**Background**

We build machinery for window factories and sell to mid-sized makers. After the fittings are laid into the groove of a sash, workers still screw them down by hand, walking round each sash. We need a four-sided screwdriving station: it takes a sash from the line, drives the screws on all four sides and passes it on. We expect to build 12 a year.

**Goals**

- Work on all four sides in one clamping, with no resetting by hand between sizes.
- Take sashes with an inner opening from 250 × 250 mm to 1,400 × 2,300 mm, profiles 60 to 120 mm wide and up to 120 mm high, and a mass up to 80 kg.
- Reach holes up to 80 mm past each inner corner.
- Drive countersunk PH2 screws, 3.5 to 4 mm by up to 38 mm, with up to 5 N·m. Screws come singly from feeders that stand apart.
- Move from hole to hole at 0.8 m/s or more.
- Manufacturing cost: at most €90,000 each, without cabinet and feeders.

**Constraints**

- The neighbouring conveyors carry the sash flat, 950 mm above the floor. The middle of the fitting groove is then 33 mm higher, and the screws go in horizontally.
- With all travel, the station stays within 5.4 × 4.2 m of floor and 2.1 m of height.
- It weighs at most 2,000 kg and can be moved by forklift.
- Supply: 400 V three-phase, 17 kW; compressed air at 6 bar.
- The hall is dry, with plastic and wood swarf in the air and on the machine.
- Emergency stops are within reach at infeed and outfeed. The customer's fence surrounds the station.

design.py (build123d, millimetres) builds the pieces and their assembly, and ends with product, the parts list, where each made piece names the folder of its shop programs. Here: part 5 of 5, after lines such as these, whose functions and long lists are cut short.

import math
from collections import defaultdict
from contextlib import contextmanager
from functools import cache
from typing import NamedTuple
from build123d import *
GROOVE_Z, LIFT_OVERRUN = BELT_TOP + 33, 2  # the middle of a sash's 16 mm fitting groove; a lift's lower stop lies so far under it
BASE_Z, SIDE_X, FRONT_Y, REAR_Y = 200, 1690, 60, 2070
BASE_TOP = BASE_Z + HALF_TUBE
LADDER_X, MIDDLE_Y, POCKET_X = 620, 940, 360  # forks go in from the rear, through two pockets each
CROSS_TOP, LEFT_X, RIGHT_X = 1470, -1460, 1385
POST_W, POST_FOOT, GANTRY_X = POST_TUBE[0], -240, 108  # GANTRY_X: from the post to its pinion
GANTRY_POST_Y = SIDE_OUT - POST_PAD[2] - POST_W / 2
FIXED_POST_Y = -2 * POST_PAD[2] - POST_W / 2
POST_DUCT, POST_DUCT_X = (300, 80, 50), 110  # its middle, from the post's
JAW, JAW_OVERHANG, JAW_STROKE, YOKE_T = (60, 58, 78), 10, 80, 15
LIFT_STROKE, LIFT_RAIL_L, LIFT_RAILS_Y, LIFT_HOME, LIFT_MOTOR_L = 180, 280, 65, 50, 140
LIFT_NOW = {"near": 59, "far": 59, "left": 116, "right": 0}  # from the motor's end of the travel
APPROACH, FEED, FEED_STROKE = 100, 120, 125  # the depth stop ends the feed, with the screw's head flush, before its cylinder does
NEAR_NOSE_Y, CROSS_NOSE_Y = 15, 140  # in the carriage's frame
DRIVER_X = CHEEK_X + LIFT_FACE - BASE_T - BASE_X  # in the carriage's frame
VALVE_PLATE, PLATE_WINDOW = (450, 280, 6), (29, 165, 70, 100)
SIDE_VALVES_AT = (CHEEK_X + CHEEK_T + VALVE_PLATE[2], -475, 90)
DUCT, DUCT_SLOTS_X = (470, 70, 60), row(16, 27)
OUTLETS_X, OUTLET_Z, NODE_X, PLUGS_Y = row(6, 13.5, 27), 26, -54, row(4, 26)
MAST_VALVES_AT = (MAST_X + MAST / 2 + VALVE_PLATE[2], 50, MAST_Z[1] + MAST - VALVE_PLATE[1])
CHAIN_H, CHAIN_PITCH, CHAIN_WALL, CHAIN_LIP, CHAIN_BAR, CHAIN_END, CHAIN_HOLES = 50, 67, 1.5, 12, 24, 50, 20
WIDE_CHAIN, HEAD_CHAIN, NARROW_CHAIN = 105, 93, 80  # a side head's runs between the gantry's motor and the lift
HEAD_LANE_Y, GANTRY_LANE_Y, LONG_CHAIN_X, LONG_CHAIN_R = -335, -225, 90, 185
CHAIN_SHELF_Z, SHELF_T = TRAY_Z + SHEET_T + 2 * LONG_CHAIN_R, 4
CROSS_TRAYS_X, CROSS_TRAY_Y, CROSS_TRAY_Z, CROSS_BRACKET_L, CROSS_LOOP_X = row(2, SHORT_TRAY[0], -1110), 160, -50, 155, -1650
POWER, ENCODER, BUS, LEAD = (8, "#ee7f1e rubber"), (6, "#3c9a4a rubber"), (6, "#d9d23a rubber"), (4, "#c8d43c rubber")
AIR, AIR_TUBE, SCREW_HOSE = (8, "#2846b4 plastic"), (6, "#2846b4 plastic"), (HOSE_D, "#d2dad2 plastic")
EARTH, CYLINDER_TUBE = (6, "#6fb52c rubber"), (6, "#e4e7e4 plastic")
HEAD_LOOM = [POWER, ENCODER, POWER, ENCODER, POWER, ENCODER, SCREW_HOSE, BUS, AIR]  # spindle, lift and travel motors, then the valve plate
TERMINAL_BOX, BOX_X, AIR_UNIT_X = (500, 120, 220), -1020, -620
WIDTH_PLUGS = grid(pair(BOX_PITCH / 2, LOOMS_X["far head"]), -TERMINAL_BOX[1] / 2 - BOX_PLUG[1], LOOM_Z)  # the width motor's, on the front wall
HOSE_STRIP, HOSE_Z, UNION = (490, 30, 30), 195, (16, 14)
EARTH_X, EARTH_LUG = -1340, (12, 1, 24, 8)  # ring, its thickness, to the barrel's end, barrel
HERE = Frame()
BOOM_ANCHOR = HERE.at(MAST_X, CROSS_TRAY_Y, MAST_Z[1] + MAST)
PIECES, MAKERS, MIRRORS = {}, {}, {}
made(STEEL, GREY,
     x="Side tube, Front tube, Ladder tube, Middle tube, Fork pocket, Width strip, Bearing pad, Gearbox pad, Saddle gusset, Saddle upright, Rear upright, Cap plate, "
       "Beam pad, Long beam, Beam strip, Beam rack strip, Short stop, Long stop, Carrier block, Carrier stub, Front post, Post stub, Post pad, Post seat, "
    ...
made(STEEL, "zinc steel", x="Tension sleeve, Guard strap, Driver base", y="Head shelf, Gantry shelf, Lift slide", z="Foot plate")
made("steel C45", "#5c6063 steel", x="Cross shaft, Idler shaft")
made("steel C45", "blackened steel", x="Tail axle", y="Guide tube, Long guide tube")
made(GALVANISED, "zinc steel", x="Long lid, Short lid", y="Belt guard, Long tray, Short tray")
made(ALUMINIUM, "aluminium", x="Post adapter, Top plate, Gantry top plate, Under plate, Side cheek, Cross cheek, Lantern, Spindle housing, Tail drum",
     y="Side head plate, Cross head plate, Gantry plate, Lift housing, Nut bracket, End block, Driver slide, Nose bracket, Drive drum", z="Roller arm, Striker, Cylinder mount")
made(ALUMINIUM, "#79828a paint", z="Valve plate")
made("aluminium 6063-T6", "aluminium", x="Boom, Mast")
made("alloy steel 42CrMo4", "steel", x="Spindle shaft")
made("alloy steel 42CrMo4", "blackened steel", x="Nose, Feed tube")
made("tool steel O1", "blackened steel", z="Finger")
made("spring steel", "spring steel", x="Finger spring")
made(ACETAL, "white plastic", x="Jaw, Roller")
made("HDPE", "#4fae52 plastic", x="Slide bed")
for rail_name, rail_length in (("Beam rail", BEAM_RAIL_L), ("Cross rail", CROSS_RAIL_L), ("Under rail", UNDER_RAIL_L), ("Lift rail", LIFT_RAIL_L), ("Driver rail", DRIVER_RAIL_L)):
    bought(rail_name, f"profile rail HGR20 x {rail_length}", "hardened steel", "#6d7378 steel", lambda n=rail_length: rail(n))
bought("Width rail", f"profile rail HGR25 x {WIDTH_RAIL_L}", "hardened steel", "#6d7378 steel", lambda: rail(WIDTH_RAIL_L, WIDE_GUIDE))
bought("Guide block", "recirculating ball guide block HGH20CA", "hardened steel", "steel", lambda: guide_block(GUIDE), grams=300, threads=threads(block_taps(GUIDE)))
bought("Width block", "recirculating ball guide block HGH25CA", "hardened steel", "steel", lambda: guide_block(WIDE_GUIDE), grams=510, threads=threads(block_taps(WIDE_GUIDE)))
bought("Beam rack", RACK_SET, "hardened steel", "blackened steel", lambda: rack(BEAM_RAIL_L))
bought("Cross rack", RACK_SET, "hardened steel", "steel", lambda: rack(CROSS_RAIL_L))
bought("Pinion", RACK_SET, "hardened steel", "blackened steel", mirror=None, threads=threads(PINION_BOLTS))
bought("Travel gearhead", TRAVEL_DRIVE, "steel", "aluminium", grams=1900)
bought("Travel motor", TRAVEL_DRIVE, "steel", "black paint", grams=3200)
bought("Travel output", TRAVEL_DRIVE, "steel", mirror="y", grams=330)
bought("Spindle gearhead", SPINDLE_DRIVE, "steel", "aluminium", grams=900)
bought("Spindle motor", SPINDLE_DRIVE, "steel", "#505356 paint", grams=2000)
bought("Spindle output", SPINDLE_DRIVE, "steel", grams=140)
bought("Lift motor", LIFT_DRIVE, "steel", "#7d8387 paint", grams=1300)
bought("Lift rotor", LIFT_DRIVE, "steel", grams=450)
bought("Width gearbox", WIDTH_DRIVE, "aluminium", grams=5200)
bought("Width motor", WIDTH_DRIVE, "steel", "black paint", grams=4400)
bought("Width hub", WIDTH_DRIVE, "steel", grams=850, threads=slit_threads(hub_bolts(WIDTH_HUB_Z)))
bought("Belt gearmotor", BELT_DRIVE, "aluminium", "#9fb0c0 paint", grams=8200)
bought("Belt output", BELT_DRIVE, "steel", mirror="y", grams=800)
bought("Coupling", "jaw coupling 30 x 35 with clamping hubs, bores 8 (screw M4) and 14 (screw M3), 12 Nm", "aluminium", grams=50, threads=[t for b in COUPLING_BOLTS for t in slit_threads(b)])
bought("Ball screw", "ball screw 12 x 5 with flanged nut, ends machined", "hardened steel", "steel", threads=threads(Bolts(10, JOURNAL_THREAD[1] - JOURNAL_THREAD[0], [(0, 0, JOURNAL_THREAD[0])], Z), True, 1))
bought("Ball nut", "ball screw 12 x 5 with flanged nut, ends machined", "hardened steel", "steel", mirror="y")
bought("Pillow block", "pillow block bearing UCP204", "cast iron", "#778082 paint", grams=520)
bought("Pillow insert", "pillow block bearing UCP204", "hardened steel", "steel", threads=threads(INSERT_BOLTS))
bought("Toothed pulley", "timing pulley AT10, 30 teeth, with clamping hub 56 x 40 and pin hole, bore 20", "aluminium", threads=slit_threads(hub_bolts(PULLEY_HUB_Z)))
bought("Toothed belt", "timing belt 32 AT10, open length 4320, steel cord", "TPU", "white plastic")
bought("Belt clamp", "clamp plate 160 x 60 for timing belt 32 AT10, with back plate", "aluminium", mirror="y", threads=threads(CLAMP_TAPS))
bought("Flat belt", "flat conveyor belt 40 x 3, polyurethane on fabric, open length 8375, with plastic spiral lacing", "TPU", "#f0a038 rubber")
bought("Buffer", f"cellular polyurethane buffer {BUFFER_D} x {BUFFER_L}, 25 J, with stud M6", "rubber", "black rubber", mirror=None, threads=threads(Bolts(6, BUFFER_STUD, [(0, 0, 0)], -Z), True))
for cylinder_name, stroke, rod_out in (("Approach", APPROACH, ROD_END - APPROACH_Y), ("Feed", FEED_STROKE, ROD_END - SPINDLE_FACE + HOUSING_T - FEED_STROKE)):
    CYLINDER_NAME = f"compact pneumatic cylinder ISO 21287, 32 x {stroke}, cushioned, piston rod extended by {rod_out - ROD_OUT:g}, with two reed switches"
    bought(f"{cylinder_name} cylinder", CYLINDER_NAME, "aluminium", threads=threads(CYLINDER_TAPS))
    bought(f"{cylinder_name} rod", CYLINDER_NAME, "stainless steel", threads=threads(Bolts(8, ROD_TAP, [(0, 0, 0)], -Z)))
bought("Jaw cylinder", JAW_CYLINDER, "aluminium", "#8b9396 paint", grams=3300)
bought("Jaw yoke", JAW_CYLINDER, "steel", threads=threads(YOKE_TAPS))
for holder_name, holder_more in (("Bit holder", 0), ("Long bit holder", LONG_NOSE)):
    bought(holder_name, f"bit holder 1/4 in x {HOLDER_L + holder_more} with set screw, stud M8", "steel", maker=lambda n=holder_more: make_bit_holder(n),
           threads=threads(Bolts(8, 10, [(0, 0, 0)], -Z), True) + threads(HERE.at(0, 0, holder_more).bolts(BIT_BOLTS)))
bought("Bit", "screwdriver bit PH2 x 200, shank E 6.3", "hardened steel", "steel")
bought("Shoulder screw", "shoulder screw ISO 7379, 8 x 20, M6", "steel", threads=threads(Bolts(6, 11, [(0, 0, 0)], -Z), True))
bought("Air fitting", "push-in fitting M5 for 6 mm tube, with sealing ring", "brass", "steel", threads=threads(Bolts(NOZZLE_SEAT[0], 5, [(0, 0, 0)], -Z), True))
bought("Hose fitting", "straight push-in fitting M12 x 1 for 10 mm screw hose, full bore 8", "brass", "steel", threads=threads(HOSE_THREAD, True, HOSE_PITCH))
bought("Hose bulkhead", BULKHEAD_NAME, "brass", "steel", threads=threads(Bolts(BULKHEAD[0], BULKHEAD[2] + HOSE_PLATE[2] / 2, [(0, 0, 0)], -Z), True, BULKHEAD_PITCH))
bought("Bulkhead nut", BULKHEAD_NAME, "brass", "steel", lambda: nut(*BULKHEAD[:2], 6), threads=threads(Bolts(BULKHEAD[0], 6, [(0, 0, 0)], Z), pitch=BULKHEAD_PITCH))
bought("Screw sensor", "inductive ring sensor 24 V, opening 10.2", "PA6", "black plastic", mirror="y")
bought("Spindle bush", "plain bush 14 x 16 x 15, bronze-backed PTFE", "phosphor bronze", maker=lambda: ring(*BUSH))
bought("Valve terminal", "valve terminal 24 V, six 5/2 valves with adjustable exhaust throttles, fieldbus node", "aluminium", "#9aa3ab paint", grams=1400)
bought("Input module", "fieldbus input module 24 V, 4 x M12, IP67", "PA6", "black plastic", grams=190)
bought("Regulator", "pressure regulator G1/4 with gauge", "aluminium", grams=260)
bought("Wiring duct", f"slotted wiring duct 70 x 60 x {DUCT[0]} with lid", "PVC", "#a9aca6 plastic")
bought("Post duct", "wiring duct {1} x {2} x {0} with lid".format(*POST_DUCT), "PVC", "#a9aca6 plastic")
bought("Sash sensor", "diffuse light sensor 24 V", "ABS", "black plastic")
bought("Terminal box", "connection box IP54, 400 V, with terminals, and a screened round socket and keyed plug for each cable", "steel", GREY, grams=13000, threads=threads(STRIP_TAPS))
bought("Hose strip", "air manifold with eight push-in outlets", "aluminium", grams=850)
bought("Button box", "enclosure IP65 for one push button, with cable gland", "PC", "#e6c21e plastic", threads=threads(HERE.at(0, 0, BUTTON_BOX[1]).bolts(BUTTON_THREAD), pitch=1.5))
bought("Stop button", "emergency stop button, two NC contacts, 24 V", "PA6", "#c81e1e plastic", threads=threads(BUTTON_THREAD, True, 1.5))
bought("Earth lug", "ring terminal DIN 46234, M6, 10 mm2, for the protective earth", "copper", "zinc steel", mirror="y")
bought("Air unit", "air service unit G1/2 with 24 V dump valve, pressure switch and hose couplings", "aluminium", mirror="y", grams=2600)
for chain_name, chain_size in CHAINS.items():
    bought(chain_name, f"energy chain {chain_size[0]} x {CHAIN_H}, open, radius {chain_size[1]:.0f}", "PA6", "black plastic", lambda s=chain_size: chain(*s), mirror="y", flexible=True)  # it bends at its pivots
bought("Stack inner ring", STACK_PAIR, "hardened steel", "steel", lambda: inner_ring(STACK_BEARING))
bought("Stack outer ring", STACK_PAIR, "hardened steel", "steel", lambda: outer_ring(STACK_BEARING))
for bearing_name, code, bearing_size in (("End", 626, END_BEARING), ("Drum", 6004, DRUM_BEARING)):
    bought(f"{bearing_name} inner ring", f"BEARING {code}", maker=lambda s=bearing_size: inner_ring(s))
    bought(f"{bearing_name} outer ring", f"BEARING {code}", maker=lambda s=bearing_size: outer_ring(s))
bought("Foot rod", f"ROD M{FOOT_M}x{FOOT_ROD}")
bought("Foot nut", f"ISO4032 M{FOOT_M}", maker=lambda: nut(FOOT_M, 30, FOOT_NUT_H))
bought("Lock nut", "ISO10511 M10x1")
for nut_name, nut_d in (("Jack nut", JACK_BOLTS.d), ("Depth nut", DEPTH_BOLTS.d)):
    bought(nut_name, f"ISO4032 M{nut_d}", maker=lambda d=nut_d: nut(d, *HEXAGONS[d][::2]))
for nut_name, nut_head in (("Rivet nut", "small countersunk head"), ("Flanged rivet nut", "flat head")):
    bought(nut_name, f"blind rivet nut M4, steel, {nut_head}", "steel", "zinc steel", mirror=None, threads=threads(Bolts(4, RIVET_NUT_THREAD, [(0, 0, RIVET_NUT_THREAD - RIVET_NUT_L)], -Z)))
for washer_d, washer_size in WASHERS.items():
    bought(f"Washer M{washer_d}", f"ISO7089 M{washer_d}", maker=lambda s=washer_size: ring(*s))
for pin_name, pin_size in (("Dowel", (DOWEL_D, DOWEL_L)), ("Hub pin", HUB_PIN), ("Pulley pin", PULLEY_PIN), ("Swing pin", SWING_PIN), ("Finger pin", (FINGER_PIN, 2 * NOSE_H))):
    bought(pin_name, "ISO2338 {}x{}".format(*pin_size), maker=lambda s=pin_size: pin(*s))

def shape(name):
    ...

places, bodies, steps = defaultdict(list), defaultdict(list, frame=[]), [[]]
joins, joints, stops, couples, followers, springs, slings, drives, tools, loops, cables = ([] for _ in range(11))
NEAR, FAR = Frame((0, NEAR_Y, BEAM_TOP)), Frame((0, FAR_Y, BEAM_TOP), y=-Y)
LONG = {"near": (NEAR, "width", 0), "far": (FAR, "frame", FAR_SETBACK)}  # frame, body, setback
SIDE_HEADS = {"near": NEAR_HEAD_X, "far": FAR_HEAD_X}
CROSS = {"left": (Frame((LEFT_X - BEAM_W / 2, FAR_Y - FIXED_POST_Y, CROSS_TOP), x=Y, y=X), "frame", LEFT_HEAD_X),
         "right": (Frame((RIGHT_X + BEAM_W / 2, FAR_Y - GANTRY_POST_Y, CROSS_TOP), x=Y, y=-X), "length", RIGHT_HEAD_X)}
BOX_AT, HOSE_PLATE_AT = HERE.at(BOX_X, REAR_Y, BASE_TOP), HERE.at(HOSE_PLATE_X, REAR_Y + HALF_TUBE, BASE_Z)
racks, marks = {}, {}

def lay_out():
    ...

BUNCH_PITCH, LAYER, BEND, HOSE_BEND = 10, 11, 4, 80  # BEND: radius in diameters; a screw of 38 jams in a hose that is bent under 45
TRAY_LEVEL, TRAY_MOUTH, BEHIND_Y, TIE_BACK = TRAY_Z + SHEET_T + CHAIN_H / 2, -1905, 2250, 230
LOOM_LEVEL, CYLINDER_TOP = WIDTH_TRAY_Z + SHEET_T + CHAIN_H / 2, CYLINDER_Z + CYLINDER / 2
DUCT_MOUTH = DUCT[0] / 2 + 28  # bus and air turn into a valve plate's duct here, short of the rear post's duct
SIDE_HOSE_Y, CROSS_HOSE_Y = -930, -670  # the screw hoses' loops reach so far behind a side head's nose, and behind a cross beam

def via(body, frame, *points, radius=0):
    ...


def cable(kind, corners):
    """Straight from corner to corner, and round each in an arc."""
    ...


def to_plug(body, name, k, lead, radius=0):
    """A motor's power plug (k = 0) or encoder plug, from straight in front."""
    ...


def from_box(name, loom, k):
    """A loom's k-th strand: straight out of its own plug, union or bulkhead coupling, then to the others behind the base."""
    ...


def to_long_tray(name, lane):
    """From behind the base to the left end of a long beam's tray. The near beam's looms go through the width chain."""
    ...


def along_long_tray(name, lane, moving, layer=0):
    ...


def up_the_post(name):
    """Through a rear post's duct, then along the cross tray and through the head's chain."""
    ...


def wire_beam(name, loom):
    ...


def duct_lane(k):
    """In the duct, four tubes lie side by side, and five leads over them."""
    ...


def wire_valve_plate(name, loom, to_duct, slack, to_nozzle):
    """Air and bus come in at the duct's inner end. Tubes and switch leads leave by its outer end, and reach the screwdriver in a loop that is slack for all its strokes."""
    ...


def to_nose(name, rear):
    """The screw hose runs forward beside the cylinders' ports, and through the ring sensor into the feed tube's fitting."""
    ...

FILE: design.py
def wire_side_head(name, loom):
    body, carriage, driver, label = f"{name} travel", marks[f"{name} carriage"], marks[f"{name} driver"], f"{name} head"
    on_head = lambda *points, **how: via(body, carriage, *points, **how)
    level, (face, centre, low) = CHAIN_SHELF_Z + CHAIN_H / 2, SIDE_VALVES_AT
    lane = lambda k: HEAD_LANE_Y + (k - 4) * (HEAD_CHAIN - 18) / 8

    def slack(k, reach):
        """Up the valve plate's outer edge, tied along its top, and free from there."""
        x, out = face + OUTLET_Z + 10 * (k // 4), 7 * (k % 4)
        edge, top, turn = centre - DUCT[0] / 2 - 35 - out, low + VALVE_PLATE[1] + 20 + out, centre + 40 + 14 * (k // 4)
        return on_head((x, edge, low + duct_lane(k)), (x, edge, top), (x, turn, top), (reach, turn, top), radius=35)

    for k in (0, 1):
        x = face + 40 - 10 * k
        loop = via(f"{name} lift", driver, (120 - 10 * k, -800, -220), radius=70) + to_plug(f"{name} feed", f"{name} spindle", k, 130, 70)
        cable(HEAD_LOOM[k], from_box(label, loom, k) + on_head((x, lane(k), level), (x, -610, level)) + loop)
        tail = on_head((x, lane(2 + k), level), (x, -430 - 9 * k, level + 14), (x, -430 - 9 * k, -120), (x - 60, -370, -150)) + to_plug(body, f"{name} lift", k, 50)
        cable(HEAD_LOOM[2 + k], from_box(label, loom, 2 + k) + tail)
        tail = on_head((x, lane(4 + k), level), (x, -230 - 10 * k, 38)) + to_plug(body, body, k, 36)
        cable(HEAD_LOOM[4 + k], from_box(label, loom, 4 + k) + tail)
    tail = on_head((face + 8, lane(6), level), (face + 8, -640, level)) + via(f"{name} lift", driver, (90, SIDE_HOSE_Y, -140), radius=110) + to_nose(name, SIDE_HOSE_Y)
    cable(SCREW_HOSE, from_box(label, loom, 6) + tail)
    wire_valve_plate(name, loom, lambda k: on_head((face + 45 - 19 * k, lane(7 + k), level), (face + 45 - 19 * k, centre + DUCT_MOUTH + 10 * k, level)), slack,
                     on_head((face + 36, -170, 124), (face + 36, -170, 400), (DRIVER_X, -110, 400), radius=70))


def wire_cross_head(name, loom):
    body, carriage, driver, label = f"{name} travel", marks[f"{name} carriage"], marks[f"{name} driver"], f"{name} head"
    on_head = lambda *points, **how: via(body, carriage, *points, **how)
    level, (face, centre, low), nose = BOOM_ANCHOR.origin.Z + CHAIN_H / 2, MAST_VALVES_AT, carriage.local(marks[f"{name} nose"].origin).Y
    lane = lambda k: CROSS_TRAY_Y + (k - 4) * (WIDE_CHAIN - 18) / 8 * marks[f"{body} chain"][0].axes[1].dot(carriage.axes[1])
    down_the_mast = lambda k, z: on_head((50 + 9 * (k % 2), lane(k), level), *[(50 + 9 * (k % 2), -90 + 9 * (k // 2), v) for v in (level, z)])

    def slack(k, reach):
        """Free from the duct's end: out over the travel motor, and round to the front."""
        x, z = face + OUTLET_Z + 10 * (k // 4), low + duct_lane(k)
        return on_head((x, -470, z), (reach - 60, -440, z - 90), radius=60)

    for k in (0, 1):
        loop = on_head((50 + 9 * k, -220, 45), (-60 - 9 * k, -310, 45)) + via(f"{name} lift", driver, (-70 - 9 * k, -680, -10), radius=90)  # for lift, approach and feed
        cable(HEAD_LOOM[k], from_box(label, loom, k) + down_the_mast(k, 45) + loop + to_plug(f"{name} feed", f"{name} spindle", k, 110))
        cable(HEAD_LOOM[2 + k], from_box(label, loom, 2 + k) + down_the_mast(2 + k, 170) + on_head((50 + 9 * k, -455, 170)) + to_plug(body, f"{name} lift", k, 49))
        cable(HEAD_LOOM[4 + k], from_box(label, loom, 4 + k) + down_the_mast(4 + k, 60) + on_head((50 + 9 * k, -190, 60)) + to_plug(body, body, k, 45))
    tail = on_head((40, lane(6), level + 14)) + on_head((-30, -330, level + 14), (-75, CROSS_HOSE_Y, 0), radius=270) + to_nose(name, CROSS_HOSE_Y - CROSS_NOSE_Y)
    cable(SCREW_HOSE, from_box(label, loom, 6) + tail)
    wire_valve_plate(name, loom, lambda k: on_head((1 - 19 * k, lane(7 + k), level), (1 - 19 * k, centre + DUCT_MOUTH + 10 * k, level)), slack,
                     on_head((-8, 390, 94), (-8, nose + 250, -215), radius=120))


def lay_cables():
    duct_y = -POST_W / 2 - POST_DUCT[2] / 2 - 1
    for name in LONG:
        wire_side_head(name, to_long_tray(name, HEAD_LANE_Y) + along_long_tray(name, HEAD_LANE_Y, f"{name} travel"))
        wire_beam(name, to_long_tray(name, GANTRY_LANE_Y))
    wire_cross_head("left", via("frame", HERE, (LEFT_X, BEHIND_Y + 55, LOOM_LEVEL)) + via("frame", FAR, (LEFT_X, -130, -470), (LEFT_X, -130, -260), (LEFT_X, FIXED_POST_Y + duct_y, -100)) + up_the_post("left"))
    wire_cross_head("right", to_long_tray("far", GANTRY_LANE_Y - 45) + along_long_tray("far", GANTRY_LANE_Y - 45, "length", LAYER)
                    + via("length", FAR, (RIGHT_X, GANTRY_POST_Y + duct_y, CHAIN_SHELF_Z + CHAIN_H / 2)) + up_the_post("right"))
    for k, (kind, (x, y, level)) in enumerate(zip((POWER, ENCODER), WIDTH_PLUGS)):
        ladder, z = -LADDER_X - 50 + 10 * k, BASE_TOP + 6
        way = via("frame", HERE, (ladder, REAR_Y - 300, z), (ladder, FRONT_Y + 10 * k, z), (ladder + 130, FRONT_Y + 10 * k, z), (ladder + 200, FRONT_Y + 80 + 10 * k, z),
                  (-120, FRONT_Y + 80 + 10 * k, z), (-90 + 10 * k, FRONT_Y - 70, z + 10))
        cable((kind[0], BUS[1]), via("frame", BOX_AT, (x, y, level), (x, y - 45, level)) + way + to_plug("frame", "width", k, 55))
    air, strip = HERE.at(AIR_UNIT_X, REAR_Y, BASE_TOP), BOX_AT.at(HOSE_STRIP[0] / 2 + UNION[1], (TERMINAL_BOX[1] + HOSE_STRIP[1]) / 2, HOSE_Z)
    cable(AIR, via("frame", air, (40, 0, 130), (40, 0, HOSE_Z)) + via("frame", strip, (120, 0, 0), (0, 0, 0)))
    cable(LEAD, via("frame", air, (-80, 0, 60)) + via("frame", BOX_AT, (TERMINAL_BOX[0] / 2, 0, 60)))
    wall, lug = BOX_AT.at(-TERMINAL_BOX[0] / 2, 0, 60), HERE.at(EARTH_X + EARTH_LUG[2], REAR_Y, BASE_TOP + (EARTH_LUG[1] + EARTH_LUG[3]) / 2)
    cable(EARTH, via("frame", wall, (0, 0, 0), (-23, 0, 0)) + via("frame", lug, (23, 0, 0), (0, 0, 0)))


def copies(name):
    return [place * shape(name) for place in places[name]]


if __name__ == "__main__":
    lay_out()
    lay_cables()
    assembly = Compound(children=[
        *copies("Front tube"),  # Front tube
        *copies("Ladder tube"),  # Ladder tube
        *copies("Rear tube"),  # Rear tube
        *copies("Middle tube"),  # Middle tube
        *copies("Fork pocket"),  # Fork pocket
        *copies("Hose plate"),  # Hose plate
        *copies("Gearbox pad"),  # Gearbox pad
        *copies("Side tube"),  # Side tube
        *copies("Foot lug"),  # Foot lug
        *copies("Width strip"),  # Width strip
        *copies("Bearing pad"),  # Bearing pad
        *copies("Guard bracket"),  # Guard bracket
        *copies("Width stop"),  # Width stop
        *copies("Rear upright"),  # Rear upright
        *copies("Cap plate"),  # Cap plate
        *copies("Tray arm"),  # Tray arm
        *copies("Width tray bracket"),  # Width tray bracket
        *copies("Tray tube"),  # Tray tube
        *copies("Foot plate"),  # Foot plate
        *copies("Saddle plate"),  # Saddle plate
        *copies("Saddle upright"),  # Saddle upright
        *copies("Saddle gusset"),  # Saddle gusset
        *copies("Width shelf"),  # Width shelf
        *copies("Cross shaft"),  # Cross shaft
        *copies("Idler shaft"),  # Idler shaft
        *copies("Guard strap"),  # Guard strap
        *copies("Belt guard"),  # Belt guard
        *copies("Long beam"),  # Long beam
        *copies("Beam strip"),  # Beam strip
        *copies("Beam rack strip"),  # Beam rack strip
        *copies("Beam pad"),  # Beam pad
        *copies("Carrier block"),  # Carrier block
        *copies("Post stub"),  # Post stub
        *copies("Post seat"),  # Post seat
        *copies("Short stop"),  # Short stop
        *copies("Long stop"),  # Long stop
        *copies("Gantry top plate"),  # Gantry top plate
        *copies("Gantry plate"),  # Gantry plate
        *copies("Front post"),  # Front post
        *copies("Post pad"),  # Post pad
        *copies("Post head plate"),  # Post head plate
        *copies("Post gusset"),  # Post gusset
        *copies("Jaw arm"),  # Jaw arm
        *copies("Near jaw reach"),  # Near jaw reach
        *copies("Reach plate"),  # Reach plate
        *copies("Moving jaw seat"),  # Moving jaw seat
        *copies("Conveyor tube"),  # Conveyor tube
        *copies("Drive plate"),  # Drive plate
        *copies("Tail plate"),  # Tail plate
        *copies("Fixed jaw seat"),  # Fixed jaw seat
        *copies("Slide bed"),  # Slide bed
        *copies("Drive drum"),  # Drive drum
        *copies("Tail axle"),  # Tail axle
        *copies("Tail drum"),  # Tail drum
        *copies("Tension sleeve"),  # Tension sleeve
        *copies("Jaw"),  # Jaw
        *copies("Long tray"),  # Long tray
        *copies("Long lid"),  # Long lid
        *copies("Gantry shelf"),  # Gantry shelf
        *copies("Top plate"),  # Top plate
        *copies("Side cheek"),  # Side cheek
        *copies("Side head plate"),  # Side head plate
        *copies("Striker"),  # Striker
        *copies("Lift housing"),  # Lift housing
        *copies("Lantern"),  # Lantern
        *copies("Nut bracket"),  # Nut bracket
        *copies("End block"),  # End block
        *copies("Lift slide"),  # Lift slide
        *copies("Driver base"),  # Driver base
        *copies("Cylinder mount"),  # Cylinder mount
        *copies("Driver slide"),  # Driver slide
        *copies("Spindle housing"),  # Spindle housing
        *copies("Nose bracket"),  # Nose bracket
        *copies("Spindle shaft"),  # Spindle shaft
        *copies("Guide tube"),  # Guide tube
        *copies("Nose"),  # Nose
        *copies("Finger spring"),  # Finger spring
        *copies("Finger"),  # Finger
        *copies("Feed tube"),  # Feed tube
        *copies("Roller arm"),  # Roller arm
        *copies("Roller"),  # Roller
        *copies("Head shelf"),  # Head shelf
        *copies("Valve plate"),  # Valve plate
        *copies("Carrier stub"),  # Carrier stub
        *copies("Beam end"),  # Beam end
        *copies("Rear post"),  # Rear post
        *copies("Far jaw reach"),  # Far jaw reach
        *copies("Cross beam"),  # Cross beam
        *copies("Cross strip"),  # Cross strip
        *copies("Under strip"),  # Under strip
        *copies("Cross rack strip"),  # Cross rack strip
        *copies("Cross tray bracket"),  # Cross tray bracket
        *copies("Post adapter"),  # Post adapter
        *copies("Under plate"),  # Under plate
        *copies("Cross cheek"),  # Cross cheek
        *copies("Cross head plate"),  # Cross head plate
        *copies("Mast"),  # Mast
        *copies("Boom"),  # Boom
        *copies("Long guide tube"),  # Long guide tube
        *copies("Short tray"),  # Short tray
        *copies("Short lid"),  # Short lid
        *copies("Foot rod"),  # Foot rod
        *copies("Foot nut"),  # Foot nut
        *copies("Buffer"),  # Buffer
        *copies("Width rail"),  # Width rail
        *copies("Width block"),  # Width block
        *copies("Belt clamp"),  # Belt clamp
        *copies("Width gearbox"),  # Width gearbox
        *copies("Width motor"),  # Width motor
        *copies("Width hub"),  # Width hub
        *copies("Pillow block"),  # Pillow block
        *copies("Pillow insert"),  # Pillow insert
        *copies("Toothed pulley"),  # Toothed pulley
        *copies("Washer M10"),  # Washer M10
        *copies("Hub pin"),  # Hub pin
        *copies("Pulley pin"),  # Pulley pin
        *copies("Toothed belt"),  # Toothed belt
        *copies("Terminal box"),  # Terminal box
        *copies("Air unit"),  # Air unit
        *copies("Earth lug"),  # Earth lug
        *copies("Hose strip"),  # Hose strip
        *copies("Hose bulkhead"),  # Hose bulkhead
        *copies("Bulkhead nut"),  # Bulkhead nut
        *copies("Beam rack"),  # Beam rack
        *copies("Beam rail"),  # Beam rail
        *copies("Guide block"),  # Guide block
        *copies("Travel gearhead"),  # Travel gearhead
        *copies("Travel motor"),  # Travel motor
        *copies("Travel output"),  # Travel output
        *copies("Pinion"),  # Pinion
        *copies("Rivet nut"),  # Rivet nut
        *copies("Belt gearmotor"),  # Belt gearmotor
        *copies("Belt output"),  # Belt output
        *copies("Drum outer ring"),  # Drum outer ring
        *copies("Drum inner ring"),  # Drum inner ring
        *copies("Jack nut"),  # Jack nut
        *copies("Flat belt"),  # Flat belt
        *copies("Sash sensor"),  # Sash sensor
        *copies("Jaw cylinder"),  # Jaw cylinder
        *copies("Jaw yoke"),  # Jaw yoke
        *copies("Washer M6"),  # Washer M6
        *copies("Flanged rivet nut"),  # Flanged rivet nut
        *copies("Dowel"),  # Dowel
        *copies("Lift rail"),  # Lift rail
        *copies("Stack outer ring"),  # Stack outer ring
        *copies("Stack inner ring"),  # Stack inner ring
        *copies("Ball screw"),  # Ball screw
        *copies("Lock nut"),  # Lock nut
        *copies("Coupling"),  # Coupling
        *copies("Lift motor"),  # Lift motor
        *copies("Lift rotor"),  # Lift rotor
        *copies("Ball nut"),  # Ball nut
        *copies("End outer ring"),  # End outer ring
        *copies("End inner ring"),  # End inner ring
        *copies("Driver rail"),  # Driver rail
        *copies("Approach cylinder"),  # Approach cylinder
        *copies("Approach rod"),  # Approach rod
        *copies("Depth nut"),  # Depth nut
        *copies("Feed cylinder"),  # Feed cylinder
        *copies("Feed rod"),  # Feed rod
        *copies("Spindle gearhead"),  # Spindle gearhead
        *copies("Spindle motor"),  # Spindle motor
        *copies("Spindle output"),  # Spindle output
        *copies("Bit holder"),  # Bit holder
        *copies("Bit"),  # Bit
        *copies("Spindle bush"),  # Spindle bush
        *copies("Finger pin"),  # Finger pin
        *copies("Air fitting"),  # Air fitting
        *copies("Swing pin"),  # Swing pin
        *copies("Hose fitting"),  # Hose fitting
        *copies("Shoulder screw"),  # Shoulder screw
        *copies("Screw sensor"),  # Screw sensor
        *copies("Valve terminal"),  # Valve terminal
        *copies("Input module"),  # Input module
        *copies("Regulator"),  # Regulator
        *copies("Wiring duct"),  # Wiring duct
        *copies("Post duct"),  # Post duct
        *copies("Button box"),  # Button box
        *copies("Stop button"),  # Stop button
        *copies("Cross rack"),  # Cross rack
        *copies("Cross rail"),  # Cross rail
        *copies("Under rail"),  # Under rail
        *copies("Long bit holder"),  # Long bit holder
        *copies("Width chain"),  # Width chain
        *copies("Near head chain"),  # Near head chain
        *copies("Gantry chain"),  # Gantry chain
        *copies("Far head chain"),  # Far head chain
        *copies("Left head chain"),  # Left head chain
        *copies("Right head chain"),  # Right head chain
        *copies("Button screw M4x6"),  # Button screw M4x6
        *copies("Button screw M4x12"),  # Button screw M4x12
        *copies("Button screw M5x8"),  # Button screw M5x8
        *copies("Button screw M5x10"),  # Button screw M5x10
        *copies("Button screw M6x12"),  # Button screw M6x12
        *copies("Cap screw M3x12"),  # Cap screw M3x12
        *copies("Cap screw M3x20"),  # Cap screw M3x20
        *copies("Cap screw M4x12"),  # Cap screw M4x12
        *copies("Cap screw M4x16"),  # Cap screw M4x16
        *copies("Cap screw M4x20"),  # Cap screw M4x20
        *copies("Cap screw M5x12"),  # Cap screw M5x12
        *copies("Cap screw M5x16"),  # Cap screw M5x16
        *copies("Cap screw M5x20"),  # Cap screw M5x20
        *copies("Cap screw M5x25"),  # Cap screw M5x25
        *copies("Cap screw M5x40"),  # Cap screw M5x40
        *copies("Cap screw M5x80"),  # Cap screw M5x80
        *copies("Cap screw M6x12"),  # Cap screw M6x12
        *copies("Cap screw M6x16"),  # Cap screw M6x16
        *copies("Cap screw M6x20"),  # Cap screw M6x20
        *copies("Cap screw M6x22"),  # Cap screw M6x22
        *copies("Cap screw M6x25"),  # Cap screw M6x25
        *copies("Cap screw M6x30"),  # Cap screw M6x30
        *copies("Cap screw M6x35"),  # Cap screw M6x35
        *copies("Cap screw M6x60"),  # Cap screw M6x60
        *copies("Cap screw M6x70"),  # Cap screw M6x70
        *copies("Cap screw M8x20"),  # Cap screw M8x20
        *copies("Cap screw M8x25"),  # Cap screw M8x25
        *copies("Cap screw M8x30"),  # Cap screw M8x30
        *copies("Cap screw M8x45"),  # Cap screw M8x45
        *copies("Cap screw M8x60"),  # Cap screw M8x60
        *copies("Cap screw M10x25"),  # Cap screw M10x25
        *copies("Cap screw M10x30"),  # Cap screw M10x30
        *copies("Countersunk screw M4x20"),  # Countersunk screw M4x20
        *copies("Hexagon screw M6x12"),  # Hexagon screw M6x12
        *copies("Hexagon screw M6x90"),  # Hexagon screw M6x90
        *copies("Hexagon screw M8x16"),  # Hexagon screw M8x16
        *copies("Hexagon screw M8x120"),  # Hexagon screw M8x120
        *copies("Set screw M4x3"),  # Set screw M4x3
        *copies("Set screw M6x5"),  # Set screw M6x5
        *copies("Set screw M6x6"),  # Set screw M6x6
        *copies("Set screw M6x8"),  # Set screw M6x8
        *copies("Set screw M6x10"),  # Set screw M6x10
    ])

    HEADS = [*SIDE_HEADS, *CROSS]
    each = lambda part, value: {f"{head} {part}": value for head in HEADS}
    jaws = lambda value: {f"{beam} {end} jaw": value for beam in LONG for end in ("left", "right")}
    product = {
        "name": "Four-sided screwdriving station for window sashes",
        "yearly": 12,
        "pieces": PIECES,
        "bodies": bodies,
        "joins": joins,
        "joints": joints,
        "stops": stops,
        "loops": loops,
        "couples": couples,
        "followers": followers,
        "springs": springs,
        "slings": slings,
        "drives": drives,
        "tools": tools,
        # Supply: the cabinet (left out) takes 400 V 3 ph + N + PE, 32 A, 17 kW. Each of its drives, encoder inputs, bus lines and safety circuits has
        # its own screened cable to its own socket on top of the terminal box. Rails:
        #   560 V DC link, 30 A: fifteen servo drives and two inverters, all with safe torque off
        #   24 V, 20 A: fieldbus nodes, valves and sensors; 24 V, 10 A, switched by the safety relay: brakes and the dump valve
        #   air 6 bar, 600 l/min: air unit, hose strip, then one blue hose to each head and each jaw
        # Screws: four bowl feeders with escapement and blow valve stand beside the machine (left out), with their own air and 230 V, on the cabinet's bus.
        #   Each blows one screw on call through a straight bulkhead coupling and one pale hose. A head feeds only after its ring sensor has seen the screw.
        # Each servo motor has its own drive, an orange cable (4 x 1.5 mm2 for 9 A peak, 2 cores for the brake) and a green one for its encoder:
        #   width motor: along the left ladder member, both cables yellow
        #   near head (travel, lift, spindle): width chain, near tray, near head chain; far head: far tray, far head chain
        #   left head: left post, cross tray, left head chain; right head: far tray, far gantry chain, right post, cross tray, right head chain
        #   the gantry's two motors, run as one axis: their beam's tray and gantry chain
        # The encoders are absolute, so no axis needs a reference switch. The drives' limits lie OVERRUN before the buffers, and a head's follow the sash's size.
        # Each belt motor has an inverter and an orange cable, 4 x 1.5 mm2 for 2 A.
        # A yellow cable brings bus and 24 V to each valve terminal and on to its three input modules in turn, whose leads go to the reed switches and the ring sensor.
        # Jaw valves and switches, sash sensors and the air unit have their own 24 V leads to the terminal box.
        # Protective earth: 10 mm2 from the terminal box to a stud on the base; each motor by the fourth core of its cable.
        # In the cabinet: a main switch with 32 A fuses, a breaker for each drive and inverter, and electronic fuses for the 24 V circuits.
        # The stop buttons at infeed and outfeed lie in series on two channels of the safety relay: it brakes all axes, cuts their torque and vents the air.
        # Racks and belts lie open: it runs inside a fence (left out), whose gate is on the same relay, and so is the desk's stop button.
        # Two more stop buttons (left out) come with the station, in their boxes and with cable to the cabinet. They must be mounted outside the fence
        #   at infeed and outfeed, on the same relay, before it runs.
        "cables": cables,
        "order": steps[0],
        "show": [
            {"move": {"near belt": 720, "far belt": 720, "width": 100, "length": -300, "far travel": -350, "left lift": LIFT_NOW["left"]}, "seconds": 1.2},
            {"move": {**jaws(JAW_STROKE), "near travel": 300}, "seconds": 0.6},
            {"move": {"width": -300, "length": -100, "near travel": 900, "far travel": -800, "left travel": -250, "right travel": -150}, "seconds": 1.3},
            {"move": {f"{head} lift": LIFT_OVERRUN - (LIFT_NOW[head] if head in SIDE_HEADS else LIFT_STROKE - LIFT_NOW[head]) for head in HEADS}, "seconds": 0.6},
            {"move": each("approach", 60), "seconds": 0.4},
            {"move": {**each("feed", FEED), **each("spindle", 1440)}, "seconds": 1},
            {"move": {**each("feed", 0), **each("approach", 0)}, "seconds": 0.5},
            {"move": {**each("lift", 0), **jaws(0)}, "seconds": 0.6},
        ],
        "carries": [{"on": marks["near beds"] + marks["far beds"], "newtons": 800}],
        "spec": {"grams": 1_620_000, "volts": 400, "watts": 17_000},
    }
